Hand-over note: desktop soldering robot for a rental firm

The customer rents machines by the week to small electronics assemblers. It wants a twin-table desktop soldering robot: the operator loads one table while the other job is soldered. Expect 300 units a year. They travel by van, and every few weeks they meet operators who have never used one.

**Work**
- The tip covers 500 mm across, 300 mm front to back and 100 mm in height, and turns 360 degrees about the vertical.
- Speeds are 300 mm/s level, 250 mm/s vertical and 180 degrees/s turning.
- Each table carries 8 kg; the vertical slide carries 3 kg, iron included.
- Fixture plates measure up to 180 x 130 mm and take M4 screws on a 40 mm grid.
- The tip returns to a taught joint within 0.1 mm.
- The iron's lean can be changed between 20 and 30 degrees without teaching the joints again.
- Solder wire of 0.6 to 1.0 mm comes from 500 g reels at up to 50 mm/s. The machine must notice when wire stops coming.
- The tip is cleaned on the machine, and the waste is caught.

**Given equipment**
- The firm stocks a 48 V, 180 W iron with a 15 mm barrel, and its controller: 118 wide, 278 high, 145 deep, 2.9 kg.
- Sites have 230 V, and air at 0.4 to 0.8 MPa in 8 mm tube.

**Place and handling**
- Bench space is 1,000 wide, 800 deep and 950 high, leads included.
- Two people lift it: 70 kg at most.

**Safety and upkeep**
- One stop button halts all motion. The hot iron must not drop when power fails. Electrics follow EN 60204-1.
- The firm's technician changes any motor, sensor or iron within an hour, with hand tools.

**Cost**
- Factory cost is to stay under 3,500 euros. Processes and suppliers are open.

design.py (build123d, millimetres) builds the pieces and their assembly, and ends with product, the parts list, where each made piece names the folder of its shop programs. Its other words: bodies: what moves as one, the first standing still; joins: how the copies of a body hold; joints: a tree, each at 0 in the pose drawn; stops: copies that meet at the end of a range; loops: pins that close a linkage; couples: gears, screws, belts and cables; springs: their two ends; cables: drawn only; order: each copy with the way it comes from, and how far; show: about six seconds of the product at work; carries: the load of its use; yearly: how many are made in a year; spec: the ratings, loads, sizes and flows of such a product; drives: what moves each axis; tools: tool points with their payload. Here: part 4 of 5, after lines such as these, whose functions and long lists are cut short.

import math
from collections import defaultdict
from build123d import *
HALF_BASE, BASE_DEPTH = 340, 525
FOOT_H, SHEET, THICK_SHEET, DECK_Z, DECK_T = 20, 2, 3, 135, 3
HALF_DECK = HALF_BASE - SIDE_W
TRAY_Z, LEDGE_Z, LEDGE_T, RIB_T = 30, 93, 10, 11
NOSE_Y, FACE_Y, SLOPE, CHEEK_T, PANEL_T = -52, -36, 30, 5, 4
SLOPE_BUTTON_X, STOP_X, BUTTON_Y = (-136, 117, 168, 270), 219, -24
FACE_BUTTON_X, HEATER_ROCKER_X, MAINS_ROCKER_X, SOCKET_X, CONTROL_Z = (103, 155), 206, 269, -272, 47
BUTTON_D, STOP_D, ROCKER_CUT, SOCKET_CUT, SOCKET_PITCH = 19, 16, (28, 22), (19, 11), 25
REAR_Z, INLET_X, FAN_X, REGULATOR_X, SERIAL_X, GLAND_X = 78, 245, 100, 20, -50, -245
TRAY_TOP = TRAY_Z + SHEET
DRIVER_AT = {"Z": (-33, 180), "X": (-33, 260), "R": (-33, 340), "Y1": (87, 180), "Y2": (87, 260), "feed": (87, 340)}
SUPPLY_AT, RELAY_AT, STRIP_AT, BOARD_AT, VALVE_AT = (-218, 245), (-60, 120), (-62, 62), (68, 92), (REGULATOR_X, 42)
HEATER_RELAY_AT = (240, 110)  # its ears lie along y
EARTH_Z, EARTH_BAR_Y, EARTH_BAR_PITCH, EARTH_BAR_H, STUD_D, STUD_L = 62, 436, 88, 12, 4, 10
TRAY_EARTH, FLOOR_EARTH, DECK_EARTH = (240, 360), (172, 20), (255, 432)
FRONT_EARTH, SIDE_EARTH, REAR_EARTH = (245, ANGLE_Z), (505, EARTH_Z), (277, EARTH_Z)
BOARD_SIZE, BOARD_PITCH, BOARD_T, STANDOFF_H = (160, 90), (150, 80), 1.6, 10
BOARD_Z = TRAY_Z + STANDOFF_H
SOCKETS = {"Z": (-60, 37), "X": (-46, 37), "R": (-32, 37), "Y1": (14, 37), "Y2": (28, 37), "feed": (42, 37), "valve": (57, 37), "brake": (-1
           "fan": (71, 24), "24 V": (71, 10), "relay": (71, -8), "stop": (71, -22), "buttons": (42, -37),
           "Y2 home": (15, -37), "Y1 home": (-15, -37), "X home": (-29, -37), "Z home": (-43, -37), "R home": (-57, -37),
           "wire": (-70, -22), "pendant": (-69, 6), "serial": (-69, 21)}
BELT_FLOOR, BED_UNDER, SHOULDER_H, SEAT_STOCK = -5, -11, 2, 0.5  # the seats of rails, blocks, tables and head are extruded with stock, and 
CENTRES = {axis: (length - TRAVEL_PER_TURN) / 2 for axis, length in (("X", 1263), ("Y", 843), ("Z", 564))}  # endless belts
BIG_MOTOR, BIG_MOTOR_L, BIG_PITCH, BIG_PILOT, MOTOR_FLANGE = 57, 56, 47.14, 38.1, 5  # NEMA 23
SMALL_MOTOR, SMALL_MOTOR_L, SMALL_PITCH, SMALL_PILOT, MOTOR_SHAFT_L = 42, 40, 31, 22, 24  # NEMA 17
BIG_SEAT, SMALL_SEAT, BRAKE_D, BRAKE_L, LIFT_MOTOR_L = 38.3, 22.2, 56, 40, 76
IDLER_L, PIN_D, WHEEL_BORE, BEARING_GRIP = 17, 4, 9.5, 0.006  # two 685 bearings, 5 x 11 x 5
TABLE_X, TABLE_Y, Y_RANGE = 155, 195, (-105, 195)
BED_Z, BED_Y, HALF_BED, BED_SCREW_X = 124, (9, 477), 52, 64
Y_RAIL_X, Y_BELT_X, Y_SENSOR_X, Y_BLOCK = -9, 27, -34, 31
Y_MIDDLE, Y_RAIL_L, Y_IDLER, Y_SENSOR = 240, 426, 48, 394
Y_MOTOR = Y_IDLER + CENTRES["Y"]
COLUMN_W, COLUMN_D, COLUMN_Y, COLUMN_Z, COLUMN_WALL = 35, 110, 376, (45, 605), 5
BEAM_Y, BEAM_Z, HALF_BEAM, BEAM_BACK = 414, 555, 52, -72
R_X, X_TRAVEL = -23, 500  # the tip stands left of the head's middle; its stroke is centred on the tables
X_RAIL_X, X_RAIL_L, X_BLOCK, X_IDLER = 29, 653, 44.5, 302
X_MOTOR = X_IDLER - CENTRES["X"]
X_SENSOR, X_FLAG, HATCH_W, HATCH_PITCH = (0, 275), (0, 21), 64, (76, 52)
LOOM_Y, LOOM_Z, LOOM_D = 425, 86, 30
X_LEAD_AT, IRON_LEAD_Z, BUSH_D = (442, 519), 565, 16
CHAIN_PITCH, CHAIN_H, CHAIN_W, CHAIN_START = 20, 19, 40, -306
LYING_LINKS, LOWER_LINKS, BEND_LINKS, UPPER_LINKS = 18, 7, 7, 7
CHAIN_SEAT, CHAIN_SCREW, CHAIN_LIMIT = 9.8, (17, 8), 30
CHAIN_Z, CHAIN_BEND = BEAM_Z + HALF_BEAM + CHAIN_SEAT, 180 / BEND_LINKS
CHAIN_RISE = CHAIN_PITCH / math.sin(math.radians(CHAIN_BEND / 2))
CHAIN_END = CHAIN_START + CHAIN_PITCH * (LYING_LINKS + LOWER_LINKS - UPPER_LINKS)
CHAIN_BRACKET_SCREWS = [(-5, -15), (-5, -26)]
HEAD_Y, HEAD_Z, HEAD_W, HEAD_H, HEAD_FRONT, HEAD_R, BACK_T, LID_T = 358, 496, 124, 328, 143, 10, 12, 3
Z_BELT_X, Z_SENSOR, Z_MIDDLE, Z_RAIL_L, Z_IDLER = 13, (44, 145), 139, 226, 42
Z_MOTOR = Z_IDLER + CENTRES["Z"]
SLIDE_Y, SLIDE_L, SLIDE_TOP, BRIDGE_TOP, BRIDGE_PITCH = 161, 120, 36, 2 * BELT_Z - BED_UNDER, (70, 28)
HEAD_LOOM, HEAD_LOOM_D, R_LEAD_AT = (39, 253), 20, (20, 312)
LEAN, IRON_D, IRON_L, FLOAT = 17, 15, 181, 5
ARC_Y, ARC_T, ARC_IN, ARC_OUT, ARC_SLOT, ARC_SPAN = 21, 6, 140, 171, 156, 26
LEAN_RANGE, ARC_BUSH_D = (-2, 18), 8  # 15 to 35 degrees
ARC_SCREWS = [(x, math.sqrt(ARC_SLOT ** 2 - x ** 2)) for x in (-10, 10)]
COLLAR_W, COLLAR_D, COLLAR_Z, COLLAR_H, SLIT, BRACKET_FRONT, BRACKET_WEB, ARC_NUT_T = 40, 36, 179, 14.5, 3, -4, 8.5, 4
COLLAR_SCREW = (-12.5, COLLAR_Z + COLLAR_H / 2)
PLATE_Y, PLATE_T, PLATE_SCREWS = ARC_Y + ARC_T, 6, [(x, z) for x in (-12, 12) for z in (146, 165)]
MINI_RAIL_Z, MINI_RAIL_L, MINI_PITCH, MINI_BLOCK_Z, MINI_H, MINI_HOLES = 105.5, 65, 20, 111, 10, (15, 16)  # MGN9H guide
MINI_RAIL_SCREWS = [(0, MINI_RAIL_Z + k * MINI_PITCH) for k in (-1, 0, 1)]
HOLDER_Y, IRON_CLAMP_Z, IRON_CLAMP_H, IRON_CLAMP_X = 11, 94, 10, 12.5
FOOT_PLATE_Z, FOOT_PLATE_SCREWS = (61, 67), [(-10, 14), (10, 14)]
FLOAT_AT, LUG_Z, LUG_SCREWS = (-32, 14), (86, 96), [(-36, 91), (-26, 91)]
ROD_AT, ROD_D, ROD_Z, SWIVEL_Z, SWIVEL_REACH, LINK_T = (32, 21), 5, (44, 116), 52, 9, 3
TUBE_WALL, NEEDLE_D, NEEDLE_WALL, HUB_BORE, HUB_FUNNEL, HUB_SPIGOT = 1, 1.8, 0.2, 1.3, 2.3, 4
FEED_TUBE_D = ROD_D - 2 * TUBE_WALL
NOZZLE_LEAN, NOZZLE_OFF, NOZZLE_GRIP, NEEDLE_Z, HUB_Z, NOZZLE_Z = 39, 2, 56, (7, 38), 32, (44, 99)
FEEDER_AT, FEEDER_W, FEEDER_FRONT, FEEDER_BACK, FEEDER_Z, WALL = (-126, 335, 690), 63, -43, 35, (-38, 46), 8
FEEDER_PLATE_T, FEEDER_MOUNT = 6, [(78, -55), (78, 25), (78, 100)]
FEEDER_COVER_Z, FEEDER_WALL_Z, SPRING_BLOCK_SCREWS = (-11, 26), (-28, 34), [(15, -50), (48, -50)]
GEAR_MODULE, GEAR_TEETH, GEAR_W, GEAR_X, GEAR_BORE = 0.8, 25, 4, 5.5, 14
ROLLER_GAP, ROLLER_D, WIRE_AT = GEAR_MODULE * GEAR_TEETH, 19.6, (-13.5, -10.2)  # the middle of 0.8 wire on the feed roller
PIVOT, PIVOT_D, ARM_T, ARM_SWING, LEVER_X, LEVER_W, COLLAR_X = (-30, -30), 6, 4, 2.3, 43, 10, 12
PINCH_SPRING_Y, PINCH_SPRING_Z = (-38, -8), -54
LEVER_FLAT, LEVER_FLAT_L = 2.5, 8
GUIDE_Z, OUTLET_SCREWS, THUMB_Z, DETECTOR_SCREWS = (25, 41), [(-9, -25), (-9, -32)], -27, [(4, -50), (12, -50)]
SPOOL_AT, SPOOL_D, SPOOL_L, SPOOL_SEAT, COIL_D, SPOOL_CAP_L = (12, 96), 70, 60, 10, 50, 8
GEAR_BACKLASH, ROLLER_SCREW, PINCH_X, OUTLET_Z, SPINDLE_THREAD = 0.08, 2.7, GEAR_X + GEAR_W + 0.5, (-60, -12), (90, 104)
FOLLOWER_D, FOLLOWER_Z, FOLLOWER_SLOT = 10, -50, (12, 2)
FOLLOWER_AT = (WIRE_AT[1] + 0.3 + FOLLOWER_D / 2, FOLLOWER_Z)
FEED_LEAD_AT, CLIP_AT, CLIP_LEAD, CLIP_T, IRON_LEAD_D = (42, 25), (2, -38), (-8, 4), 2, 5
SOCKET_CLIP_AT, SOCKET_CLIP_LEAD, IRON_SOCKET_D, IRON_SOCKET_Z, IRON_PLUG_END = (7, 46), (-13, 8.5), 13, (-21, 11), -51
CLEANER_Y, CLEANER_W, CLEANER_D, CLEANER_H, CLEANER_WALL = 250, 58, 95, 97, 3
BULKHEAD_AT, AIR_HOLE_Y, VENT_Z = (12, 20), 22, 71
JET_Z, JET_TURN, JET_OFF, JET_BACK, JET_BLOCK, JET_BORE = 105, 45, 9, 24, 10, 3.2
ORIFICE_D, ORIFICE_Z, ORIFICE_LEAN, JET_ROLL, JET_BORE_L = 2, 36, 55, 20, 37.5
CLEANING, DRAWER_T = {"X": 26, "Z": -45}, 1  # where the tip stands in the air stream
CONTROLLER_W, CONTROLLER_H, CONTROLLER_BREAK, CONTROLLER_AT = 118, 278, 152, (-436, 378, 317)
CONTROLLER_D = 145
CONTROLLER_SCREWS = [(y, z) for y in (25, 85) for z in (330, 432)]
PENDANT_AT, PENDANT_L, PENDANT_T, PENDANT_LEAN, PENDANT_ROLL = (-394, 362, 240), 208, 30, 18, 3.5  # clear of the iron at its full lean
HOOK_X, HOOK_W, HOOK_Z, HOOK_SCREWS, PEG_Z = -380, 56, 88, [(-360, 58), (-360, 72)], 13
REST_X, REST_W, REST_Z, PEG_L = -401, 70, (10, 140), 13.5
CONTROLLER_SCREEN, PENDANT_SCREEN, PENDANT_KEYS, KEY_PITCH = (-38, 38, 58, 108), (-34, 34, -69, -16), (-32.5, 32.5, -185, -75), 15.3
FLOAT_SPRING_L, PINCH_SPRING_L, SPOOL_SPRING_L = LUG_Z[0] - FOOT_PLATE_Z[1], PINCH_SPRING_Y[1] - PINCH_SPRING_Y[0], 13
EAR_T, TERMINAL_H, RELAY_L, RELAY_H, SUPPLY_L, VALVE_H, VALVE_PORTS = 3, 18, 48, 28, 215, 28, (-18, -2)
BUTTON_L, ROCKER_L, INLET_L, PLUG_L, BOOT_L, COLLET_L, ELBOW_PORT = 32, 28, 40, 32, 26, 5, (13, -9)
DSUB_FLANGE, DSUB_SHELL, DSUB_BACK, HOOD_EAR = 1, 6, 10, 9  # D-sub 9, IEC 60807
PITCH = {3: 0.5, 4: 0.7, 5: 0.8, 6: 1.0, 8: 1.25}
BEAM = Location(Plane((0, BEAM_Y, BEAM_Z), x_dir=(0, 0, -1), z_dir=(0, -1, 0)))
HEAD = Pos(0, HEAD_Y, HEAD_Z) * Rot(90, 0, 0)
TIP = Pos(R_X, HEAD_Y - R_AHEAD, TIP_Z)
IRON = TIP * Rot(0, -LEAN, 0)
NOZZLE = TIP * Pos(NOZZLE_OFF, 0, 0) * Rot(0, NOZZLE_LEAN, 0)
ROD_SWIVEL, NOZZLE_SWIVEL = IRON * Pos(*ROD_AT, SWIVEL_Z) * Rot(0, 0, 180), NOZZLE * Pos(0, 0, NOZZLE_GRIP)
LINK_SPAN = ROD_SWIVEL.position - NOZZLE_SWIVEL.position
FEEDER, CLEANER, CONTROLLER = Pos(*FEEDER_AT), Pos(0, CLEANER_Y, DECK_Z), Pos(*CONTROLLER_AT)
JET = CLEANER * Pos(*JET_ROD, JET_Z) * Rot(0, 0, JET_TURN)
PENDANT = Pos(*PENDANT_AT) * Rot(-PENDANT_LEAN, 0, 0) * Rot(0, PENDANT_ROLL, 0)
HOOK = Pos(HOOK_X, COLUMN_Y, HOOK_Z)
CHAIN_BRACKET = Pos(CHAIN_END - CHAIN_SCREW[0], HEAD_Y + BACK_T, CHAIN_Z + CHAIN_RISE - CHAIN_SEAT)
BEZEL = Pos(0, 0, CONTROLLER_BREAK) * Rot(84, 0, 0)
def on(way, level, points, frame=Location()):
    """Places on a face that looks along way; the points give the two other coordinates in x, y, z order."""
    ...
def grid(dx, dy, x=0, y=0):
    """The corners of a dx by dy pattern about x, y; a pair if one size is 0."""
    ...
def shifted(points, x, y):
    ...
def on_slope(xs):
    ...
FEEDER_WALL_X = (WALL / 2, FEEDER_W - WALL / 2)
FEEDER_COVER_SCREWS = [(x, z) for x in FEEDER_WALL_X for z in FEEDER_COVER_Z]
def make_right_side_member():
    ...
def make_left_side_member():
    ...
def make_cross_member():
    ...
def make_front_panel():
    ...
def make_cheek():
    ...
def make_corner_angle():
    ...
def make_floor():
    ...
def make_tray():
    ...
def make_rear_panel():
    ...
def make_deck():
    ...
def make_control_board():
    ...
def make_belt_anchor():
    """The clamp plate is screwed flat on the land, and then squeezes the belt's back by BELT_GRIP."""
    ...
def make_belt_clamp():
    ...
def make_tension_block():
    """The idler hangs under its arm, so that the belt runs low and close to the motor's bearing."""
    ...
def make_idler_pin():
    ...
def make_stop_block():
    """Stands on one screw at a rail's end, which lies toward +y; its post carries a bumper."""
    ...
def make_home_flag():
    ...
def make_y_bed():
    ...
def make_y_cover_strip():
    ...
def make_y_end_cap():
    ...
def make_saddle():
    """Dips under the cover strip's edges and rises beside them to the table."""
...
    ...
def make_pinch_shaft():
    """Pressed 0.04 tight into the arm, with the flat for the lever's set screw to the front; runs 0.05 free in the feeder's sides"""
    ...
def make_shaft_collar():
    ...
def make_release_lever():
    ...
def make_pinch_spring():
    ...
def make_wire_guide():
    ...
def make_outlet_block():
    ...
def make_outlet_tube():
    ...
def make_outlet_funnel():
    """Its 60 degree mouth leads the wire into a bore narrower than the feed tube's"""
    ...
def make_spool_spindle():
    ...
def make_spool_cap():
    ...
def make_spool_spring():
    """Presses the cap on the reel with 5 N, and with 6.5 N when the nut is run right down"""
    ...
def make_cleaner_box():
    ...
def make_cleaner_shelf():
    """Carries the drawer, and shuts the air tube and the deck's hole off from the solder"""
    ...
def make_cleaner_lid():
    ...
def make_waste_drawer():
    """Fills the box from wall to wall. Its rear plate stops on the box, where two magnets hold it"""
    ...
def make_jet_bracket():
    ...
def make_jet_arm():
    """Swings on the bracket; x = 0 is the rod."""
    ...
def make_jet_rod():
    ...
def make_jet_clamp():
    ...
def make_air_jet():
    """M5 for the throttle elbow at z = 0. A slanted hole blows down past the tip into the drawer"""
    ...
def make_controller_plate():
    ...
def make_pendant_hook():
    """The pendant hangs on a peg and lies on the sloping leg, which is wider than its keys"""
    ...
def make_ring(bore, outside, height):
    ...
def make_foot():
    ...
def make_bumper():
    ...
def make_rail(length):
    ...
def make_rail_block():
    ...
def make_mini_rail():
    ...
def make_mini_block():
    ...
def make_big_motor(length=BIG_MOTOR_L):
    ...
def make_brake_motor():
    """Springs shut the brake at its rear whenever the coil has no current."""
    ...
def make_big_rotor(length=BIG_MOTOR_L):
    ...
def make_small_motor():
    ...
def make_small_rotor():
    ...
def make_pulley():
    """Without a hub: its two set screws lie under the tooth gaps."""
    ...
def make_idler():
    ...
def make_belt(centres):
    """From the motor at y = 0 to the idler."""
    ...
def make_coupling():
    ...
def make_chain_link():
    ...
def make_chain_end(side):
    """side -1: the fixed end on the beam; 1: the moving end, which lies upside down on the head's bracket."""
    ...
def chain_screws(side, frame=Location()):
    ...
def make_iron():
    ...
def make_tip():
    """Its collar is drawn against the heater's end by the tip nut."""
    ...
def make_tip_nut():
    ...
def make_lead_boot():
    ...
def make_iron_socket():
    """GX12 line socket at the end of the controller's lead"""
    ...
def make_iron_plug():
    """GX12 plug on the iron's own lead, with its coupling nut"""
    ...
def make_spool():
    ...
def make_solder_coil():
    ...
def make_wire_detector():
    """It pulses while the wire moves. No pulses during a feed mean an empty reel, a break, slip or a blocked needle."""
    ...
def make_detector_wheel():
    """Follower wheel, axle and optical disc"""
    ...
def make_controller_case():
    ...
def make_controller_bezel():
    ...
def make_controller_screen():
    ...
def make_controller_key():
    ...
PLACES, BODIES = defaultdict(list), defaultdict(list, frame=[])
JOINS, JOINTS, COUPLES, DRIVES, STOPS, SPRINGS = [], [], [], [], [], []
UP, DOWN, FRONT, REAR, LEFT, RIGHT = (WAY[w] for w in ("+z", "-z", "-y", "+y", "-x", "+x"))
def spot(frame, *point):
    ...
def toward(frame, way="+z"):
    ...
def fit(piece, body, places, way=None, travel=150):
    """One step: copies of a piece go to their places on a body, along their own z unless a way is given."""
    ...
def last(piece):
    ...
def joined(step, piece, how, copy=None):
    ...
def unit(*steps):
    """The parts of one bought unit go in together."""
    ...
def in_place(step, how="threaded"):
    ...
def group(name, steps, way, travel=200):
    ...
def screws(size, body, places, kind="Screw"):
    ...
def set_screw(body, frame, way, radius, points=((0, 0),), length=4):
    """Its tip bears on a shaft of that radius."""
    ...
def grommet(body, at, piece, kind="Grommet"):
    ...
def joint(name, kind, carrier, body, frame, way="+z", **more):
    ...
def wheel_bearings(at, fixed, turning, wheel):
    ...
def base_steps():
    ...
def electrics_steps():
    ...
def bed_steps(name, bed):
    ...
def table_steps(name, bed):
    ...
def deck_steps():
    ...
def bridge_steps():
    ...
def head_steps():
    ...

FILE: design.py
def feeder_steps():
    (feed, pinch), (motor,) = on("-x", 0, [(0, 0), (-ROLLER_GAP, 0)], FEEDER), on("-x", WALL, [(0, 0)], FEEDER)
    (pivot,), (spindle,) = on("+x", 0, [PIVOT], FEEDER), on("-y", FEEDER_BACK, [SPOOL_AT], FEEDER)
    (spring,), hub = on("+y", PINCH_SPRING_Y[0], [(LEVER_X, PINCH_SPRING_Z)], FEEDER), pinch * Pos(0, 0, PINCH_X)
    (follower,) = on("-x", 0, [FOLLOWER_AT], FEEDER)
    rear = lambda points: screws("M4x12", "head", on("+y", FEEDER_BACK + FEEDER_PLATE_T, points, FEEDER))
    wheel = [fit("Pinch roller", "pinch roller", pinch), joined(fit("Feed gear", "pinch roller", pinch * Pos(0, 0, GEAR_X), RIGHT), "Pinch roller", "press"),
             *wheel_bearings(hub, "pinch arm", "pinch roller", "Pinch roller")]
    rollers = [fit("Pinch arm", "pinch arm", FEEDER), joined(fit("Pinch shaft", "pinch arm", pivot, LEFT), "Pinch arm", "press"),
               *group("pinch wheel", wheel, LEFT), joined(fit("Pinch pin", "pinch arm", hub), "Pinch arm", "press"),
               *group("feed wheel", [fit("Feed roller", "feed roller", feed),
                                     joined(fit("Feed gear", "feed roller", feed * Pos(0, 0, GEAR_X), RIGHT), "Feed roller", "press")], REAR)]
    works = [fit("Roller plate", "head", FEEDER), fit("Wire guide", "head", on("-x", 0, [(WIRE_AT[1], z) for z in GUIDE_Z], FEEDER)),
             fit("Outlet block", "head", FEEDER, LEFT), screws("M3x12", "head", on("+x", WALL, OUTLET_SCREWS + [(WIRE_AT[1], z) for z in GUIDE_Z], FEEDER)),
             unit(fit("Stepper 42", "head", motor, RIGHT), fit("Stepper 42 rotor", "feed roller", motor)),
             screws("M3x8", "head", on("+z", 4.5, grid(SMALL_PITCH, SMALL_PITCH), motor)),
             *group("rollers", rollers, LEFT), set_screw("feed roller", feed, "+x", 2, [(0, ROLLER_SCREW)]),
             fit("Shaft collar", "pinch arm", pivot * Pos(0, 0, COLLAR_X)), fit("Release lever", "pinch arm", FEEDER * Pos(LEVER_X, 0, 0), RIGHT),
             set_screw("pinch arm", pivot, "-x", 2.975, [(0, COLLAR_X)]), set_screw("pinch arm", pivot, "-x", LEVER_FLAT, [(0, LEVER_X)]),
             *group("outlet", [fit("Outlet tube", "head", FEEDER * Pos(*WIRE_AT, 0)),
                               joined(fit("Outlet funnel", "head", FEEDER * Pos(*WIRE_AT, OUTLET_Z[1])), "Outlet tube", "solder")], DOWN),
             fit("Thumb screw", "head", on("-x", WIRE_AT[0] - ROD_D / 2 - 12, [(WIRE_AT[1], THUMB_Z)], FEEDER))]
    cap = spindle * Pos(0, 0, SPOOL_SEAT + SPOOL_L)
    brake, nut = cap * Pos(0, 0, SPOOL_CAP_L), cap * Pos(0, 0, SPOOL_CAP_L + SPOOL_SPRING_L)
    steps = [fit("Feeder plate", "head", FEEDER), grommet("head", on("+y", FEEDER_BACK + FEEDER_PLATE_T, [FEED_LEAD_AT], FEEDER), "Feeder plate"),
             fit("Cable clip", "head", CLIP), screws("M3x6", "head", CLIP * Pos(0, 0, CLIP_T)),
             *group("iron lead", [fit("Socket clip", "head", SOCKET_CLIP), joined(fit("Iron socket", "head", IRON_SOCKET), "Socket clip", "clamp"),
                                  fit("Iron plug", "head", IRON_SOCKET, DOWN)], REAR), screws("M3x6", "head", SOCKET_CLIP * Pos(0, 0, CLIP_T)),
             fit("Spring block", "head", FEEDER, FRONT), rear(SPRING_BLOCK_SCREWS),
             unit(fit("Wire detector", "head", FEEDER, LEFT), fit("Detector wheel", "detector wheel", follower)),
             screws("M3x16", "head", on("-x", -10, DETECTOR_SCREWS, FEEDER)), fit("Pinch spring", "head", spring, FRONT),
             *group("feed works", works, FRONT), rear([(FEEDER_WALL_X[0], z) for z in FEEDER_WALL_Z]),
             fit("Feeder side", "head", FEEDER * Pos(FEEDER_W - WALL, 0, 0), RIGHT), rear([(FEEDER_WALL_X[1], z) for z in FEEDER_WALL_Z]),
             fit("Feeder cover", "head", FEEDER, FRONT), screws("M3x8", "head", on("-y", FEEDER_FRONT - SHEET, FEEDER_COVER_SCREWS, FEEDER), "Button screw"),
             fit("Spool spindle", "head", spindle), rear([SPOOL_AT]),
             unit(fit("Spool", "spool", spindle * Pos(0, 0, SPOOL_SEAT)), fit("Solder coil", "spool", spindle * Pos(0, 0, SPOOL_SEAT + 3))),
             fit("Spool cap", "head", cap), fit("Spool spring", "head", brake), fit("Knurled nut", "head", nut), fit("Jam nut", "head", nut * Pos(0, 0, 9.2))]
    joint("feed", "hinge", "head", "feed roller", feed, "-z")
    joint("release", "hinge", "head", "pinch arm", pivot, range=[0, ARM_SWING])
    joint("pinch roller", "hinge", "pinch arm", "pinch roller", pinch, "-z")
    joint("detector wheel", "hinge", "head", "detector wheel", follower, "-z")
    joint("spool", "hinge", "head", "spool", spindle, holds_by=["Spool cap-1", "Spool-1"])
    COUPLES.append({"follows": "pinch roller", "drive": "feed", "ratio": -1, "between": ["Feed gear-1", "Feed gear-2"]})
    DRIVES.append({"joint": "feed", "by": [last("Stepper 42"), last("Stepper 42 rotor")], "rated": 0.35, "peak": 0.45, "speed": 300, "brake": False})
    STOPS.extend({"joint": "release", "at": at, "between": ["Pinch pin-1", "Roller plate-1"]} for at in (0, ARM_SWING))
    SPRINGS.append({"copy": "Pinch spring-1", "from": ["pinch arm", spot(spring)], "to": ["head", spot(spring, 0, 0, PINCH_SPRING_L)]})
    SPRINGS.append({"copy": "Spool spring-1", "from": ["head", spot(brake)], "to": ["head", spot(nut)]})
    return [*group("feeder", steps, LEFT), rear(FEEDER_MOUNT)]


def iron_steps():
    rail, block = (IRON * Pos(0, PLATE_Y, z) * Rot(90, 0, 0) for z in (MINI_RAIL_Z, MINI_BLOCK_Z))
    up, down, back = toward(IRON), toward(IRON, "-z"), PLATE_Y + PLATE_T
    clamp, spring = IRON * Pos(0, 0, IRON_CLAMP_Z), IRON * Pos(*FLOAT_AT, FOOT_PLATE_Z[1])
    link = Pos(*spot(NOZZLE_SWIVEL, 0, SWIVEL_REACH, 0)) * Rot(0, -math.degrees(math.atan2(LINK_SPAN.Z, LINK_SPAN.X)), 0)
    iron = [unit(fit("Iron", "iron", IRON), fit("Lead boot", "iron", IRON)), fit("Tip", "iron", IRON, down), fit("Tip nut", "iron", IRON, down)]
    nozzle = [fit("Nozzle tube", "iron", NOZZLE), joined(fit("Needle hub", "iron", NOZZLE, toward(NOZZLE, "-z")), "Nozzle tube", "solder"),
              joined(fit("Needle", "iron", NOZZLE, toward(NOZZLE, "-z")), "Needle hub", "solder"),
              fit("Swivel", "iron", NOZZLE_SWIVEL), set_screw("iron", NOZZLE_SWIVEL, "-y", ROD_D / 2),
              fit("Needle link", "iron", link, REAR), screws("M3x8", "iron", on("+y", SWIVEL_REACH + LINK_T, [(0, 0)], NOZZLE_SWIVEL)),
              fit("Swivel", "iron", ROD_SWIVEL, REAR), screws("M3x8", "iron", on("+y", SWIVEL_REACH + LINK_T, [(0, 0)], ROD_SWIVEL))]
    steps = [fit("Iron plate", "holder", IRON), fit("Mini rail", "holder", rail), screws("M3x8", "holder", on("-y", PLATE_Y - 3, MINI_RAIL_SCREWS, IRON)),
             fit("Mini block", "iron", block, up), fit("Arc bracket", "holder", TIP, FRONT), screws("M4x12", "holder", on("+y", back, PLATE_SCREWS, IRON)),
             fit("Spring lug", "holder", IRON, FRONT), screws("M3x12", "holder", on("+y", back, LUG_SCREWS, IRON)),
             fit("Iron carriage", "iron", IRON, FRONT), screws("M3x6", "iron", on("+z", MINI_H + 3, grid(*MINI_HOLES), block)),
             fit("Float spring", "iron", spring, down), fit("Foot plate", "iron", IRON, down), screws("M3x12", "iron", on("-z", FOOT_PLATE_Z[0], FOOT_PLATE_SCREWS, IRON)),
             screws("M4x40", "iron", on("+z", LUG_Z[1], [FLOAT_AT], IRON)), fit("Nut M4", "iron", on("-z", FOOT_PLATE_Z[0], [FLOAT_AT], IRON)),
             *group("heater", iron, FRONT), fit("Iron clamp", "iron", clamp * Rot(0, 0, 180), FRONT),
             screws("M3x16", "iron", on("-y", -8, grid(2 * IRON_CLAMP_X, 0), clamp)),
             fit("Needle rod", "iron", IRON * Pos(*ROD_AT, ROD_Z[0]), down),
             screws("M3x12", "iron", on("+x", ROD_AT[0] + ROD_D / 2 + 12, [(ROD_AT[1], sum(FOOT_PLATE_Z) / 2)], IRON)), *group("nozzle", nozzle, down),
             set_screw("iron", ROD_SWIVEL, "-y", ROD_D / 2)]
    JOINS.append(["Iron clamp-1", "Iron-1", "clamp"])
    joint("lean", "hinge", "shaft", "holder", TIP * Pos(0, ARC_Y + ARC_T / 2, 0), "-y", range=list(LEAN_RANGE), holds_by=["Arc bracket-1", "Shaft bracket-1"])
    STOPS.extend({"joint": "lean", "at": at, "between": ["Arc bracket-1", f"Arc bush-{k}"]} for k, at in enumerate(LEAN_RANGE, 1))
    joint("float", "slide", "holder", "iron", IRON, range=[0, FLOAT])
    STOPS.extend([{"joint": "float", "at": 0, "between": [last("Screw M4x40"), "Spring lug-1"]}, {"joint": "float", "at": FLOAT, "between": ["Foot plate-1", "Iron plate-1"]}])
    SPRINGS.append({"copy": "Float spring-1", "from": ["iron", spot(spring)], "to": ["holder", spot(IRON, *FLOAT_AT, LUG_Z[0])]})
    return [fit("Shaft bracket", "shaft", TIP, DOWN, 60), screws("M4x45", "shaft", on("-x", -COLLAR_W / 2, [COLLAR_SCREW], TIP)),
            fit("Nut M4", "shaft", on("+x", COLLAR_W / 2, [COLLAR_SCREW], TIP)),
            *group("iron set", steps, REAR, 80), fit("Arc bush", "shaft", on("+y", ARC_Y, ARC_SCREWS, TIP), travel=30),
            fit("Arc nut", "shaft", TIP, REAR), screws("M4x30", "shaft", on("-y", ARC_Y - 20, ARC_SCREWS, TIP))]


MOVING_LINKS = LOWER_LINKS + BEND_LINKS + UPPER_LINKS


def chain_bend(k, x):
    """How far the moving chain's joint k is bent with the head at x."""
    place = k - LOWER_LINKS - x / (2 * CHAIN_PITCH)
    return CHAIN_BEND / 2 * max(min(place + 1, BEND_LINKS + 1 - place, 2), 0)


def chain_links():
    """Body and place of each link, from the fixed end on."""
    at = Pos(CHAIN_START, LOOM_Y, CHAIN_Z)
    for k in range(-LYING_LINKS, MOVING_LINKS):
        at *= Rot(0, -chain_bend(k, 0), 0)
        yield ("frame" if k < 0 else f"chain {k + 1}"), at
        at *= Pos(CHAIN_PITCH, 0, 0)


def chain_steps():
    start, carrier = Pos(CHAIN_START, LOOM_Y, CHAIN_Z), "frame"
    for k, (body, at) in enumerate(list(chain_links())[LYING_LINKS:]):
        joint(body, "hinge", carrier, body, at, "-y", limp=True, range=[-0.5 - chain_bend(k, 0), CHAIN_LIMIT - chain_bend(k, 0)])
        carrier = body
    return [fit("Chain bracket", "head", CHAIN_BRACKET, REAR), screws("M4x10", "head", on("+y", THICK_SHEET, CHAIN_BRACKET_SCREWS, CHAIN_BRACKET)),
            fit("Chain fixed end", "frame", start), screws("M3x8", "frame", chain_screws(-1, start), "Countersunk screw"),
            fit("Chain moving end", "head", CHAIN_TOP, UP), screws("M3x6", "head", chain_screws(1, CHAIN_TOP), "Countersunk screw"),
            *[in_place(fit("Chain link", body, at), "opened") for body, at in chain_links()]]

def controller_steps():
    half = CONTROLLER_W / 2 - 8
    parts = [fit("Controller case", "frame", CONTROLLER, LEFT), fit("Controller bezel", "frame", CONTROLLER * BEZEL), fit("Controller screen", "frame", CONTROLLER * BEZEL),
             fit("Controller key", "frame", on("+z", 0, [(19 * (k - 1.5), 46) for k in range(4)], CONTROLLER * BEZEL)),
             fit("Controller pad", "frame", CONTROLLER * BEZEL * Pos(0, 21, 0)),
             fit("Controller stud", "frame", on("+z", 0, grid(2 * half, 111, 0, 63), CONTROLLER * BEZEL) + on("-y", 0, grid(2 * half, 135, 0, 76), CONTROLLER)),
             fit("Controller foot", "frame", on("+z", 0, grid(2 * half, CONTROLLER_D - 24, 0, CONTROLLER_D / 2), CONTROLLER))]
    return [fit("Controller plate", "frame", Pos(-HALF_BASE, COLUMN_Y, CONTROLLER_AT[2]), RIGHT, 40),
            fit("Controller plate", "frame", Pos(-HALF_BASE - COLUMN_W - SHEET, COLUMN_Y, CONTROLLER_AT[2]), LEFT), unit(*parts),
            screws("M4x45", "frame", on("+x", SHEET - HALF_BASE, shifted(CONTROLLER_SCREWS, COLUMN_Y, 0)))]


def pendant_steps():
    keys = lambda columns, rows: on("-y", 2.5 - PENDANT_T, [(c * KEY_PITCH, z) for c in columns for z in rows], PENDANT)
    jog, digits = (-100, -114, -128), (-142, -154, -166, -178)
    parts = [fit("Pendant back", "frame", PENDANT), fit("Pendant front", "frame", PENDANT), fit("Pendant screen", "frame", PENDANT),
             fit("Jog key", "frame", keys((-1.5, -0.5, 0.5), jog)), fit("Function key", "frame", keys([1.5], jog + digits)),
             fit("Number key", "frame", keys((-1.5, -0.5, 0.5), digits) + keys((-1.5, 1.5), [-84])), fit("Enter key", "frame", keys([0], [-84])),
             fit("Pendant plug", "frame", PENDANT_PLUG)]
    (peg,) = on("-y", -PEG_L, [(0, PEG_Z)], PENDANT)
    lip = [screws("M4x20", "frame", peg), fit("Wide washer", "frame", peg * Pos(0, 0, -1), toward(peg, "-z")), fit("Jam nut", "frame", peg * Pos(0, 0, -3), toward(peg, "-z"))]
    hook = [fit("Pendant hook", "frame", HOOK), *group("peg", lip, toward(peg), 40),
            fit("Nut M4", "frame", on("+y", THICK_SHEET, [(0, PEG_Z)], PENDANT), travel=10)]
    steps = [*group("hook", hook, FRONT, 40), screws("M4x10", "frame", on("-y", COLUMN_Y - THICK_SHEET, HOOK_SCREWS)),
             {"put": unit(*parts)["put"], "path": [[4.5 * v for v in toward(PENDANT)], [30 * v for v in toward(peg)], [-120, 0, 0]]},
             fit("Base plug", "frame", FRONT_PLUG), fit("Plug screw", "frame", on("+z", 0, grid(SOCKET_PITCH, 0), FRONT_PLUG), travel=40)]
    JOINS.extend(["Pendant back-1", on_what, "rests"] for on_what in (last("Screw M4x20"), "Pendant hook-1"))
    return steps


BEDS = {"Y1": Pos(-TABLE_X, 0, BED_Z), "Y2": Pos(TABLE_X, 0, BED_Z)}
(STOP_AT,), FACE_BUTTONS = on_slope([STOP_X]), on("-y", FACE_Y, [(x, CONTROL_Z) for x in FACE_BUTTON_X])
(FRONT_SOCKET,), (BULKHEAD,) = on("-y", FACE_Y, [(SOCKET_X, CONTROL_Z)]), on("-y", 0, [BULKHEAD_AT], CLEANER)
FRONT_PLUG = FRONT_SOCKET * Pos(0, 0, DSUB_FLANGE + DSUB_SHELL)
(PENDANT_PLUG,) = on("-z", -PENDANT_L, [(0, -PENDANT_T / 2)], PENDANT)
(VALVE,), (EARTH_BAR,) = on("-y", BASE_DEPTH, [VALVE_AT]), on("-x", HALF_DECK, [(EARTH_BAR_Y, EARTH_Z)])
CLIP, SOCKET_CLIP = on("+y", FEEDER_BACK + FEEDER_PLATE_T, [CLIP_AT, SOCKET_CLIP_AT], FEEDER)
IRON_SOCKET = Pos(*spot(SOCKET_CLIP, SOCKET_CLIP_LEAD[0], 0, SOCKET_CLIP_LEAD[1]))
EARTHS = {piece: on(way, level, [point])[0] for piece, way, level, point in (
    ("Front panel", "+y", 0, FRONT_EARTH), ("Floor", "+z", FOOT_H, FLOOR_EARTH), ("Tray", "+z", TRAY_Z, TRAY_EARTH), ("Deck", "-z", DECK_Z, DECK_EARTH),
    ("Left side member", "+x", -HALF_DECK, SIDE_EARTH), ("Right side member", "-x", HALF_DECK, SIDE_EARTH), ("Rear panel", "-y", BASE_DEPTH + THICK_SHEET, REAR_EARTH))}
ELBOW = JET * Pos(JET_OFF, -JET_BACK, 0) * Rot(-90, 0, 0)
AIR_JET = ELBOW * Rot(0, 0, -JET_ROLL)
ELBOW_COLLET = ELBOW * Pos(0, *ELBOW_PORT) * Rot(-90, 0, 0)
CHAIN_TOP = Pos(CHAIN_END, LOOM_Y, CHAIN_Z + CHAIN_RISE) * Rot(0, 180, 0)
ORDER = [*base_steps(), *[step for bed in BEDS.items() for step in bed_steps(*bed)], *electrics_steps(), *deck_steps(),
         *[step for bed in BEDS.items() for step in table_steps(*bed)],
         *bridge_steps(), *head_steps(), *feeder_steps(), *chain_steps(), *iron_steps(), *controller_steps(), *pendant_steps()]
JOINS.append(["Shaft bracket-1", "R shaft-1", "clamp"])


# ================================================================ Wiring
MAINS_D, MOTOR_D, POWER_D, SIGNAL_D, SENSOR_D, EARTH_D, AIR_D = 5.5, 4.5, 4, 3, 2.2, 3, 4
TERMINAL_Z, LOW_Z, BEND = TRAY_TOP + TERMINAL_H, TRAY_TOP + 13, 3.5
LOOP_Y = 300  # leads from the front panel double back here, so that they follow the tray out


def run(body, d, *corners):
    """Straight from corner to corner, with bends of BEND diameters."""
    points = [Vector(*c) for c in corners]
    ways = [(b - a).normalized() for a, b in zip(points, points[1:])]
    marks = [(points[0], ways[0])]
    for corner, before, after in zip(points[1:], ways, ways[1:]):
        cut = BEND * d * math.tan(math.radians(before.get_angle(after)) / 2)
        marks += [(corner - before * cut, before), (corner + after * cut, after)] if cut > 1 else []
    return [[body, [round(v, 2) for v in p], [round(v, 3) for v in w]] for p, w in marks + [(points[-1], ways[-1])]]


def loop(start, hanging, end):
    """A free loop from one mark to another, through points given as body and place."""
    points = [Vector(*mark[1]) for mark in (start, *hanging, end)]
    ways = [((b - a).normalized() + (c - b).normalized()).normalized() for a, b, c in zip(points, points[1:], points[2:])]
    return [start, *[[body, list(p), [round(v, 3) for v in w]] for (body, p), w in zip(hanging, ways)], end]


def cable(d, through, finish="black rubber"):
    return {"d": d, "finish": finish, "through": through}


def wire(d, *corners, finish="black rubber"):
    return cable(d, run("frame", d, *corners), finish)


def rise(terminal, z):
    return [terminal, (*terminal[:2], z)]


def drop(terminal, z):
    return rise(terminal, z)[::-1]


def hop(d, a, b, z, finish="black rubber"):
    """From one terminal on the tray over its neighbours to another."""
    square = min(abs(a[0] - b[0]), abs(a[1] - b[1])) > 2 * BEND * d + 2
    return wire(d, *rise(a, z), *[(a[0], b[1], z)] * square, *drop(b, z), finish=finish)


def socket(name, dx=0):
    return BOARD_AT[0] + SOCKETS[name][0] + dx, BOARD_AT[1] + SOCKETS[name][1], BOARD_Z + BOARD_T


def driver(name, terminal):
    return DRIVER_AT[name][0] + {"signal": -33, "power": 10, "motor": 33}[terminal], DRIVER_AT[name][1] - 29, TERMINAL_Z


def supply(k):
    return SUPPLY_AT[0] + 10 * k, SUPPLY_AT[1] - SUPPLY_L / 2, LOW_Z


def strip(k):
    return STRIP_AT[0] + 11 * (k - 3), STRIP_AT[1], TERMINAL_Z


def relay(dx):
    return RELAY_AT[0] + dx, RELAY_AT[1], TRAY_TOP + RELAY_H


def heater_relay(dy):
    return HEATER_RELAY_AT[0], HEATER_RELAY_AT[1] + dy, TRAY_TOP + RELAY_H


def valve(dx, ahead=0):
    return spot(VALVE, dx, 0, VALVE_H + ahead)


def to_column(terminal, dy, layer):
    """Over the tray and through the left side member to the foot of the column."""
    y, z, lane = LOOM_Y + dy, LOOM_Z + layer, -225 + dy
    return [*rise(terminal, z), (lane, terminal[1], z), (lane, y, z), (-HALF_BASE - 20 - layer, y, z)]


def through_chain(d, below, dy, layer, beyond):
    """Up the left column, along the drag chain, and on over the head; the ties at the chain's ends are left out"""
    y, top = LOOM_Y + dy, CHAIN_Z + CHAIN_RISE - layer
    climb = run("frame", d, *below, (below[-1][0], y, CHAIN_Z + layer), (CHAIN_START, y, CHAIN_Z + layer))
    links = [[body, spot(at, CHAIN_PITCH / 2, dy, layer), toward(at, "+x")] for body, at in list(chain_links())[LYING_LINKS - 1:]]
    return climb + links + run("head", d, (CHAIN_END - 10, y, top), (beyond[0][0], y, top), *beyond)


def head_lead(d, terminal, dy, layer, *beyond):
    return through_chain(d, to_column(terminal, dy, layer), dy, layer, beyond)


def into_head(d, terminal, dy, layer, x, z, *beyond):
    """Back over the chain's end and forward through the back plate at x, z."""
    return head_lead(d, terminal, dy, layer, (-10, LOOM_Y + dy, z), (x, LOOM_Y + dy, z), *beyond)


def from_bar(k, x):
    """From the earth bar's terminal k across to x."""
    terminal = spot(EARTH_BAR, 8 * (k - 4.5), 0, EARTH_BAR_H)
    return [terminal, (x, *terminal[1:])]


def mains_cables():
    tags, inlet, high = FACE_Y + ROCKER_L, BASE_DEPTH + THICK_SHEET - INLET_L, REAR_Z
    red, green, live = MAINS_ROCKER_X, HEATER_ROCKER_X, supply(-4)
    plug = spot(CONTROLLER, 0, CONTROLLER_D + 10, 80)
    leave = lambda x: [(x, tags, CONTROL_Z + 5), (x, 10, CONTROL_Z + 5), (x, 60, high)]
    cord = [(GLAND_X, 477, high), (GLAND_X, 575, high), (-378, 575, high), (-378, 575, plug[2]), (plug[0], 575, plug[2]), plug]
    return [wire(MAINS_D, (INLET_X + 6, inlet, high), (INLET_X + 6, 460, high), (red + 7, 420, high), *leave(red + 7)[::-1]),
            wire(MAINS_D, *leave(red - 7), (red - 7, 388, 84), (live[0], 388, 84), (live[0], 112, 84), (live[0], 112, LOW_Z), live),
            wire(MAINS_D, *[(x, y, CONTROL_Z - 5) for x, y in ((red - 7, tags), (red - 7, 20), (green + 7, 20), (green + 7, tags))]),
            wire(MAINS_D, *leave(green - 7), (green - 7, 360, high), (HEATER_RELAY_AT[0], 360, high), *drop(heater_relay(16), 84)),
            wire(MAINS_D, *rise(heater_relay(-16), 84), (140, HEATER_RELAY_AT[1] - 16, 84), (140, 477, high), *cord),
            # The controller's earth core, which runs on inside its cord
            cable(EARTH_D, run("frame", EARTH_D, *from_bar(6, 228), (228, 477, high), (200, 477, high)) + run("frame", MAINS_D, (110, 477, high), *cord), GREEN),
            wire(EARTH_D, *from_bar(5, 266), (266, 402, EARTH_Z), (INLET_X - 5, 402, high), (INLET_X - 5, inlet, high), finish=GREEN)]


def earth_cables():
    screw, stud = (lambda piece, ahead=0: spot(EARTHS[piece], 0, 0, 6 + ahead)), (lambda piece: spot(EARTHS[piece], 0, 0, STUD_L))
    case = supply(-2)
    ways = [[*from_bar(0, 288), (288, 40, EARTH_Z), screw("Front panel", 34), screw("Front panel")],
            [*from_bar(1, 284), (284, 32, EARTH_Z), *drop(stud("Floor"), EARTH_Z)],
            [*from_bar(2, 250), (250, 380, 72), (case[0], 380, 72), (case[0], 118, 72), (case[0], 118, LOW_Z), case],
            [*from_bar(3, TRAY_EARTH[0]), *drop(stud("Tray"), EARTH_Z)],
            [*from_bar(4, DECK_EARTH[0]), stud("Deck")],
            [*from_bar(7, 222), (222, 478, EARTH_Z), (-288, 478, EARTH_Z), screw("Left side member", 18), screw("Left side member")],
            [*from_bar(8, 272), *rise((272, 410, EARTH_Z), 92), (272, 470, 92), screw("Rear panel", 24), stud("Rear panel")],
            [*from_bar(9, 288), screw("Right side member", 18), screw("Right side member")]]
    return [wire(EARTH_D, *way, finish=GREEN) for way in ways]


def tray_cables():
    power, logic, pendant = supply(4), supply(2), socket("pendant")
    cables = [wire(POWER_D, power, (power[0], RELAY_AT[1], LOW_Z), (RELAY_AT[0] - RELAY_L / 2, RELAY_AT[1], LOW_Z), finish="red rubber"),
              hop(POWER_D, relay(0), strip(6), 78, "red rubber"),
              wire(SIGNAL_D, logic, (logic[0], 90, LOW_Z), (-80, 90, LOW_Z), (-40, 90, 68), *drop(socket("24 V"), 68), finish="red rubber"),
              hop(SIGNAL_D, socket("relay"), relay(15), 74), hop(SIGNAL_D, relay(22), heater_relay(0), 74),
              wire(SIGNAL_D, *rise(socket("valve"), 70), (valve(24)[0], 430, 70), valve(24, 20), valve(24)),
              wire(SIGNAL_D, *rise(socket("fan"), 66), (FAN_X - 28, 420, 66), (FAN_X - 28, BASE_DEPTH - 15, 66)),
              wire(SIGNAL_D, *rise(socket("serial"), 72), (SERIAL_X, 480, 72), (SERIAL_X, 500, REAR_Z), (SERIAL_X, BASE_DEPTH + THICK_SHEET - DSUB_BACK, REAR_Z)),
              wire(SIGNAL_D, *rise(pendant, 79), (pendant[0], LOOP_Y, 79), (-45, LOOP_Y, 79), (-45, 50, 79), (SOCKET_X, 50, 79), (SOCKET_X, 0, CONTROL_Z),
                   spot(FRONT_SOCKET, 0, 0, -DSUB_BACK))]
    for k, name in enumerate(DRIVER_AT):
        cables += [hop(POWER_D, strip(k), driver(name, "power"), 71, "red rubber"), hop(SIGNAL_D, socket(name), driver(name, "signal"), 65, "grey rubber")]
    buttons = [(at, socket("buttons", 2.5 * k - 6)) for k, at in enumerate(on_slope(SLOPE_BUTTON_X) + FACE_BUTTONS)] + [(STOP_AT, socket("stop"))]
    for k, (at, end) in enumerate(buttons):
        x, front, back = 70 - 2.5 * k, 22 + 2.5 * k, LOOP_Y + 2.5 * k
        cables.append(wire(SENSOR_D, spot(at, 0, 0, -BUTTON_L), spot(at, 0, 0, -BUTTON_L - 10), (at.position.X, front, 80), (x, front, 80), (x, back, 80),
                           (end[0], back, 80), *drop(end, 80), finish="grey rubber"))
    return cables


def axis_cables():
    cables, (lead_y, lead_z) = [], X_LEAD_AT
    for name, bed in BEDS.items():
        x, y, z = spot(bed, Y_BELT_X, Y_MOTOR - BIG_MOTOR / 2 - 7, BED_UNDER + 7 - BIG_MOTOR_L)
        cables += [wire(MOTOR_D, *rise(driver(name, "motor"), 76), (x, driver(name, "motor")[1], 76), (x, y - 30, 76), (x, y - 10, z), (x, y, z)),
                   wire(SENSOR_D, *rise(socket(f"{name} home"), 84), *drop(spot(bed, Y_SENSOR_X, Y_SENSOR, BELT_FLOOR), 84), finish="grey rubber")]
    motor, sensor = spot(BEAM, 0, X_MOTOR + BIG_MOTOR / 2 + 4, BED_UNDER + 12 - BIG_MOTOR_L), spot(BEAM, *X_SENSOR, BELT_FLOOR)
    for d, start, layer, back, beyond in ((MOTOR_D, driver("X", "motor"), -2.5, 0, motor), (SENSOR_D, socket("X home"), 3, 12, sensor)):
        foot, y = to_column(start, 10, layer), lead_y + layer
        cables.append(wire(d, *foot, (foot[-1][0], y, lead_z), (beyond[0], y, lead_z), (beyond[0], y + back, BEAM_Z), beyond))
    x, z = HEAD_LOOM[0], HEAD_Z + HEAD_LOOM[1]
    z_motor, brake = (spot(HEAD, Z_BELT_X + 32, Z_MOTOR - half, BRIDGE_TOP + LIFT_MOTOR_L + along) for half, along in ((8, -7), (4, BRAKE_L / 2)))
    z_sensor, feed, detector = spot(HEAD, *Z_SENSOR, BELT_FLOOR), spot(FEEDER, FEED_LEAD_AT[0], 8, FEED_LEAD_AT[1]), spot(FEEDER, -5, 5, -66)
    return cables + [
        cable(MOTOR_D, into_head(MOTOR_D, driver("Z", "motor"), 5, -2.5, x, z + 5, (x, 312, z + 5), *drop(z_motor, z + 5))),
        cable(SIGNAL_D, into_head(SIGNAL_D, socket("brake"), -10, 3, x + 4, z - 4, (x + 4, 325, z - 4), (55, 292, z + 8), *drop(brake, z + 8)), "red rubber"),
        cable(MOTOR_D, into_head(MOTOR_D, driver("R", "motor"), 0, -2.5, x - 1, z - 1, (x - 1, 300, z - 1), (52, 248, z - 1), (52, 248, 720))
              + run("slide", MOTOR_D, (52, 248, 640), (52, 248, 620), (24, 275, 620), (24, 275, 722), (R_X + SMALL_MOTOR / 2 + 7, 275, 722))),
        cable(MOTOR_D, head_lead(MOTOR_D, driver("feed", "motor"), -5, -2.5, (feed[0], 385, feed[2]), feed)),
        cable(SENSOR_D, into_head(SENSOR_D, socket("Z home"), 5, 3, z_sensor[0], z_sensor[2], z_sensor), "grey rubber"),
        cable(SENSOR_D, into_head(SENSOR_D, socket("R home"), 0, 3, x - 5, z - 4, (x - 5, 294, z - 4), (x - 5, 294, 725))
              + run("slide", SENSOR_D, (x - 5, 294, 625), (x - 5, 294, 590), (*R_LEAD_AT, 590), (*R_LEAD_AT, 645), (R_X + 3.5, R_LEAD_AT[1], 645)), "grey rubber"),
        cable(SENSOR_D, head_lead(SENSOR_D, socket("wire"), -5, 3, (-112, 386, 700), (-112, 386, 615), *drop(detector, 615)), "grey rubber")]


def outer_cables():
    behind = COLUMN_Y + COLUMN_D + 24
    middle = -HALF_BASE - COLUMN_W / 2
    below = [(middle, behind, 538), (middle, behind, IRON_LEAD_Z), (middle, LOOM_Y - 10, IRON_LEAD_Z)]
    x, y, z = spot(CLIP, CLIP_LEAD[0], 0, CLIP_LEAD[1])
    lead = through_chain(IRON_LEAD_D, below, -10, -2.5, [(-90, LOOM_Y - 10, 772), *drop(spot(IRON_SOCKET, 0, 0, IRON_SOCKET_Z[1]), 772)])
    tail = [["head", spot(IRON_SOCKET, 0, 0, IRON_PLUG_END), DOWN], *run("head", IRON_LEAD_D, (x, y, z + 6), (x, y, z - 22), (x - 22, y, z - 30))]
    bow = [("frame", (x, behind, z)) for x, z in ((-395, 290), (-362, 289), (-330, 322), (-306, 368), (-299, 410), (-309, 453), (-337, 497))]
    lead = loop(["frame", [-411, behind, CONTROLLER_AT[2]], DOWN], bow, lead[0]) + lead[1:]
    # The lead's loop is 420 long and the feed tube's 530, enough for half a turn either way with the slide down
    hanging = [("head", (-184, 295, 588)), ("head", (-205, 220, 548)), ("head", (-182, 185, 506)), ("slide", (-131, 202, 489)), ("slide", (-99, 252, 480))]
    tube = [("head", (-137, 318, 605)), ("head", (-115, 280, 556)), ("head", (-67, 211, 516)), ("slide", (-34, 205, 492)), ("slide", (-30, 212, 471)),
            ("shaft", (-57, 250, 446)), ("shaft", (-72, 258, 424)), ("shaft", (-55, 258, 401)), ("shaft", (-13, 262, 397)), ("shaft", (38, 268, 396)), ("iron", (57, 273, 375))]
    cord = [("frame", (-400, 245, 4)), ("frame", (-355, 200, 3)), ("frame", (-262, 110, 3)), ("frame", (-262, 25, 3)), ("frame", (-297, -25, 4)),
            ("frame", (-316, -66, 13)), ("frame", (-309, -101, 29)), ("frame", (-286, -107, 42))]
    nozzle, coil = ["iron", spot(NOZZLE, 0, 0, NOZZLE_Z[1]), toward(NOZZLE, "-z")], spot(FEEDER, SPOOL_AT[0] - COIL_D / 2 - 0.3, WIRE_AT[1], SPOOL_AT[1])
    bulkhead = spot(BULKHEAD, 0, 0, -7)
    return [cable(IRON_LEAD_D, lead), cable(IRON_LEAD_D, tail[:-1] + loop(tail[-1], hanging, ["iron", spot(IRON, 0, 0, IRON_L + BOOT_L), toward(IRON, "-z")])),
            # PTFE, bore 1.5, from the funnel to the needle's hub. The steel tubes' crimps and its upper end, notched for the detector's wheel, are left out
            cable(FEED_TUBE_D, [["head", spot(FEEDER, *WIRE_AT, OUTLET_Z[0] + 4), DOWN], *loop(["head", spot(FEEDER, *WIRE_AT, -64), DOWN], tube, nozzle),
                                ["iron", spot(NOZZLE, 0, 0, NOZZLE_Z[0] + HUB_SPIGOT), nozzle[2]]], "white plastic"),
            cable(0.6, run("head", 0.6, coil, spot(FEEDER, *WIRE_AT, OUTLET_Z[0])), "tin"),
            cable(0.6, run("iron", 0.6, nozzle[1], spot(NOZZLE, 0, 0, 2)), "tin"),
            cable(4.5, loop(["frame", spot(PENDANT_PLUG, 0, 0, PLUG_L), toward(PENDANT_PLUG)], cord, ["frame", spot(FRONT_PLUG, 0, 0, PLUG_L), REAR]), ORANGE),
            wire(AIR_D, (REGULATOR_X, BASE_DEPTH - 9, REAR_Z), (REGULATOR_X, 482, REAR_Z), valve(VALVE_PORTS[1], 15), valve(VALVE_PORTS[1]), finish=CLEAR_TUBE),
            wire(AIR_D, valve(VALVE_PORTS[0]), *rise(valve(VALVE_PORTS[0], 50), 88), *rise((bulkhead[0], CLEANER_Y + AIR_HOLE_Y, 88), bulkhead[2]), bulkhead,
                 finish=CLEAR_TUBE),
            cable(AIR_D, loop(["frame", spot(BULKHEAD, 0, 0, 9 + COLLET_L), FRONT], [("frame", (27, 213, 175))], ["frame", spot(ELBOW_COLLET, 0, 0, COLLET_L), UP]), CLEAR_TUBE)]


def head_to(x, **others):
    links = {f"chain {k + 1}": chain_bend(k, x) - chain_bend(k, 0) for k in range(MOVING_LINKS) if k not in (9, 19)}
    return {"move": {"X": x, **links, **others}, "seconds": 0.14, "steady": True}


def cross(start, end, **others):
    stride = 2 * CHAIN_PITCH * (1 if end > start else -1)
    return [head_to(x, **{name: a + (b - a) * (x - start) / (end - start) for name, (a, b) in others.items()})
            for x in range(start + stride, end + stride, stride)]


def solder(feed, lift):
    turns = {"feed": feed, "spool": feed * ROLLER_D / COIL_D, "detector wheel": feed * ROLLER_D / FOLLOWER_D}
    return [{"move": {"Z": -72}, "seconds": 0.4}, {"move": turns, "seconds": 0.3}, {"move": {"Z": lift}, "seconds": 0.4}]


SHOW = [*cross(0, -120, Y1=(0, 50), Y2=(0, -100)), *solder(80, -45), {"move": {"Y1": 120, "R": 90}, "seconds": 0.5}, *solder(160, 15),
        *cross(-120, 160, Y1=(120, -100), Y2=(-100, 100), R=(90, -90)), *solder(240, 10), *cross(160, 40, Y2=(100, 0), Y1=(-100, 0), R=(-90, 0)),
        head_to(CLEANING["X"]), {"move": {"Z": CLEANING["Z"]}, "seconds": 0.35}, {"move": {"Z": 0}, "seconds": 0.35}, head_to(0)]

# ================================================================ Materials and bought units
PLATE, PROFILE, ALU_SHEET = "aluminium 6061-T6", "aluminium 6063-T6", "aluminium 5052-H32"
STEEL, STAINLESS, STAINLESS_SHEET = "steel DC01", "stainless steel 303", "stainless steel 304"
SILVER, MATT, ZINC, BRIGHT = "#dfe3ea anodised", "#b7c0c9 anodised", "zinc steel", "stainless steel"
WHITE, GREY, BLACK, GREEN = "#dfe3ea paint", "#b7c0c9 paint", "black paint", "#7ab52a rubber"
BLACK_PLASTIC, CHARCOAL, ORANGE, BLUE, CLEAR_TUBE = "black plastic", "#2c2f33 plastic", "#ee8a4c plastic", "#2447d8 plastic", "#dde1ea plastic"
GUIDE, MINI_GUIDE = "linear guide HGR15 with HGH15CA blocks", "miniature linear guide MGN9H"
BIG_STEPPER, SMALL_STEPPER = "stepper motor NEMA 23, 56 long, 1.2 N m, 3 A", "stepper motor NEMA 17, 40 long, 0.45 N m, 1.7 A"
BRAKE_STEPPER = "stepper motor NEMA 23, 76 long, 1.9 N m, 1.1 N m at 300 rpm on 24 V, 3 A, with power-off brake 24 V 4 W, 1.5 N m"
IDLER = "toothed idler pulley HTD 3M, 20 teeth, 15 wide, on two ball bearings with spacer, bore 5"
SPINDLE_BEARING = "sealed angular contact ball bearing 7001 AC, 12 x 28 x 8, matched back to back for light preload"
DETECTOR = "solder wire motion sensor 5 V, with sprung follower wheel and optical disc"
CHAIN, SOLDER = "drag chain 15 x 28, pitch 20, radius 38", "reel of cored solder wire, 500 g"
HEATER, STATION = "robot soldering iron 48 V 180 W with sensor", "temperature controller BK180S 230 V 180 W, fused, with sensor-fault cut-out"
TEACH, BUTTON, STOP = "teach pendant 5 V with lead", "metal push button 19 mm, 24 V", "latching emergency stop switch 16 mm, 24 V 3 A"
ROCKER, UNION, THROTTLE = "two-pole rocker switch KCD4, 250 V 16 A", "push-in bulkhead union for 4 mm tube", "push-in throttle elbow M5 for 4 mm tube"


def made(folder, material, finish, **more):
    return {"folder": folder, "material": material, "finish": finish, **more}


def threads(male, d, places, depth, pitch=None):
    return [{"male": male, "d": d, "pitch": pitch or PITCH[d], "from": spot(at), "to": spot(at, 0, 0, -depth)} for at in places]


def copies(name, piece):
    return [at * piece for at in PLACES[name]]


if __name__ == "__main__":
    assembly = Compound(children=[
        *copies("Left side member", make_left_side_member()),  # Left side member
        *copies("Right side member", make_right_side_member()),  # Right side member
        *copies("Front panel", make_front_panel()),  # Front panel
        *copies("Corner angle", make_corner_angle()),  # Corner angle
        *copies("Y bed", make_y_bed()),  # Y bed
        *copies("Y cover strip", make_y_cover_strip()),  # Y cover strip
        *copies("Left column", make_left_column()),  # Left column
        *copies("Right column", make_right_column()),  # Right column
        *copies("Beam", make_beam()),  # Beam
        *copies("Beam cover", make_beam_cover()),  # Beam cover
        *copies("X carriage", make_x_carriage()),  # X carriage
        *copies("Z motor bridge", make_z_motor_bridge()),  # Z motor bridge
        *copies("Saddle", make_saddle()),  # Saddle
        *copies("Cleaner box", make_cleaner_box()),  # Cleaner box
        *copies("Cross member", make_cross_member()),  # Cross member
        *copies("Cheek", make_cheek()),  # Cheek
        *copies("Belt anchor", make_belt_anchor()),  # Belt anchor
        *copies("Tension block", make_tension_block()),  # Tension block
        *copies("Back plate", make_back_plate()),  # Back plate
        *copies("Z slide", make_z_slide()),  # Z slide
        *copies("R housing", make_r_housing()),  # R housing
        *copies("R motor plate", make_r_motor_plate()),  # R motor plate
        *copies("Shaft bracket", make_shaft_bracket()),  # Shaft bracket
        *copies("Arc bracket", make_arc_bracket()),  # Arc bracket
        *copies("Iron plate", make_iron_plate()),  # Iron plate
        *copies("Iron carriage", make_iron_carriage()),  # Iron carriage
        *copies("Iron clamp", make_iron_clamp()),  # Iron clamp
        *copies("Foot plate", make_foot_plate()),  # Foot plate
        *copies("Spring lug", make_spring_lug()),  # Spring lug
        *copies("Swivel", make_swivel()),  # Swivel
        *copies("Feeder plate", make_feeder_plate()),  # Feeder plate
        *copies("Release lever", make_release_lever()),  # Release lever
        *copies("Jet bracket", make_jet_bracket()),  # Jet bracket
        *copies("Jet arm", make_jet_arm()),  # Jet arm
        *copies("Jet clamp", make_jet_clamp()),  # Jet clamp
        *copies("Pinch arm", make_pinch_arm()),  # Pinch arm
        *copies("Cleaner lid", make_cleaner_lid()),  # Cleaner lid
        *copies("Table", make_table()),  # Table
        *copies("Feeder side", make_feeder_side()),  # Feeder side
        *copies("Roller plate", make_roller_plate()),  # Roller plate
        *copies("Spring block", make_spring_block()),  # Spring block
        *copies("Outlet block", make_outlet_block()),  # Outlet block
        *copies("Deck", make_deck()),  # Deck
        *copies("Left column cap", make_left_column_cap()),  # Left column cap
        *copies("Right column cap", make_right_column_cap()),  # Right column cap
        *copies("Motor hatch", make_motor_hatch()),  # Motor hatch
        *copies("Head cover", make_head_cover()),  # Head cover
        *copies("Head top", make_head_top()),  # Head top
        *copies("Head bottom", make_head_bottom()),  # Head bottom
        *copies("Feeder cover", make_feeder_cover()),  # Feeder cover
        *copies("Y end cap", make_y_end_cap()),  # Y end cap
        *copies("Controller plate", make_controller_plate()),  # Controller plate
        *copies("Floor", make_floor()),  # Floor
        *copies("Rear panel", make_rear_panel()),  # Rear panel
        *copies("Pendant hook", make_pendant_hook()),  # Pendant hook
        *copies("Tray", make_tray()),  # Tray
        *copies("Belt clamp", make_belt_clamp()),  # Belt clamp
        *copies("Home flag", make_home_flag()),  # Home flag
        *copies("Chain bracket", make_chain_bracket()),  # Chain bracket
        *copies("R vane", make_r_vane()),  # R vane
        *copies("Arc nut", make_arc_nut()),  # Arc nut
        *copies("Needle link", make_needle_link()),  # Needle link
        *copies("Waste drawer", make_waste_drawer()),  # Waste drawer
        *copies("Cleaner shelf", make_cleaner_shelf()),  # Cleaner shelf
        *copies("Nozzle tube", make_nozzle_tube()),  # Nozzle tube
        *copies("Needle", make_needle()),  # Needle
        *copies("Outlet tube", make_outlet_tube()),  # Outlet tube
        *copies("R shaft", make_r_shaft()),  # R shaft
        *copies("R spacer", make_r_spacer()),  # R spacer
        *copies("R sleeve", make_r_sleeve()),  # R sleeve
        *copies("R outer sleeve", make_r_outer_sleeve()),  # R outer sleeve
        *copies("Needle rod", make_needle_rod()),  # Needle rod
        *copies("Jet rod", make_jet_rod()),  # Jet rod
        *copies("Air jet", make_air_jet()),  # Air jet
        *copies("Pinch shaft", make_pinch_shaft()),  # Pinch shaft
        *copies("Shaft collar", make_shaft_collar()),  # Shaft collar
        *copies("Wire guide", make_wire_guide()),  # Wire guide
        *copies("Idler pin", make_idler_pin()),  # Idler pin
        *copies("Pinch pin", make_pinch_pin()),  # Pinch pin
        *copies("Spool spindle", make_spool_spindle()),  # Spool spindle
        *copies("Feed roller", make_feed_roller()),  # Feed roller
        *copies("Pinch roller", make_pinch_roller()),  # Pinch roller
        *copies("Needle hub", make_needle_hub()),  # Needle hub
        *copies("Outlet funnel", make_outlet_funnel()),  # Outlet funnel
        *copies("Feed gear", make_feed_gear()),  # Feed gear
        *copies("Spool cap", make_spool_cap()),  # Spool cap
        *copies("Float spring", make_float_spring()),  # Float spring
        *copies("Pinch spring", make_pinch_spring()),  # Pinch spring
        *copies("Spool spring", make_spool_spring()),  # Spool spring
        *copies("Control board", make_control_board()),  # Control board
        *copies("Stop block", make_stop_block()),  # Stop block
        *copies("X rail", make_rail(X_RAIL_L)),  # X rail
        *copies("Y rail", make_rail(Y_RAIL_L)),  # Y rail
        *copies("Z rail", make_rail(Z_RAIL_L)),  # Z rail
        *copies("Rail block", make_rail_block()),  # Rail block
        *copies("Mini rail", make_mini_rail()),  # Mini rail
        *copies("Mini block", make_mini_block()),  # Mini block
        *copies("Stepper 57", make_big_motor()),  # Stepper 57
        *copies("Stepper 57 rotor", make_big_rotor()),  # Stepper 57 rotor
        *copies("Brake stepper", make_brake_motor()),  # Brake stepper
        *copies("Brake stepper rotor", make_big_rotor(LIFT_MOTOR_L)),  # Brake stepper rotor
        *copies("Stepper 42", make_small_motor()),  # Stepper 42
        *copies("Stepper 42 rotor", make_small_rotor()),  # Stepper 42 rotor
        *copies("Pulley", make_pulley()),  # Pulley
        *copies("Idler", make_idler()),  # Idler
        *copies("Idler hub", make_ring(5, 6.9, IDLER_L)),  # Idler hub
        *copies("X belt", make_belt(CENTRES["X"])),  # X belt
        *copies("Y belt", make_belt(CENTRES["Y"])),  # Y belt
        *copies("Z belt", make_belt(CENTRES["Z"])),  # Z belt
        *copies("Coupling", make_coupling()),  # Coupling
        *copies("Bumper", make_bumper()),  # Bumper
        *copies("Foot", make_foot()),  # Foot
        *copies("Bearing 685 inner ring", make_ring(5, 6.9, 5)),  # Bearing 685 inner ring
        *copies("Bearing 685 outer ring", make_ring(7.0, 11, 5)),  # Bearing 685 outer ring
        *copies("Bearing 7001 inner ring", make_ring(12, 17.1, 8)),  # Bearing 7001 inner ring

        *copies("Bearing 7001 outer ring", make_ring(17.2, 28, 8)),  # Bearing 7001 outer ring
        *copies("Chain link", make_chain_link()),  # Chain link
        *copies("Chain fixed end", make_chain_end(-1)),  # Chain fixed end
        *copies("Chain moving end", make_chain_end(1)),  # Chain moving end
        *copies("Iron", make_iron()),  # Iron
        *copies("Tip", make_tip()),  # Tip
        *copies("Tip nut", make_tip_nut()),  # Tip nut
        *copies("Lead boot", make_lead_boot()),  # Lead boot
        *copies("Iron socket", make_iron_socket()),  # Iron socket
        *copies("Iron plug", make_iron_plug()),  # Iron plug
        *copies("Spool", make_spool()),  # Spool
        *copies("Solder coil", make_solder_coil()),  # Solder coil
        *copies("Wire detector", make_wire_detector()),  # Wire detector
        *copies("Detector wheel", make_detector_wheel()),  # Detector wheel
        *copies("Controller case", make_controller_case()),  # Controller case
        *copies("Controller bezel", make_controller_bezel()),  # Controller bezel
        *copies("Controller screen", make_controller_screen()),  # Controller screen
        *copies("Controller key", make_controller_key()),  # Controller key
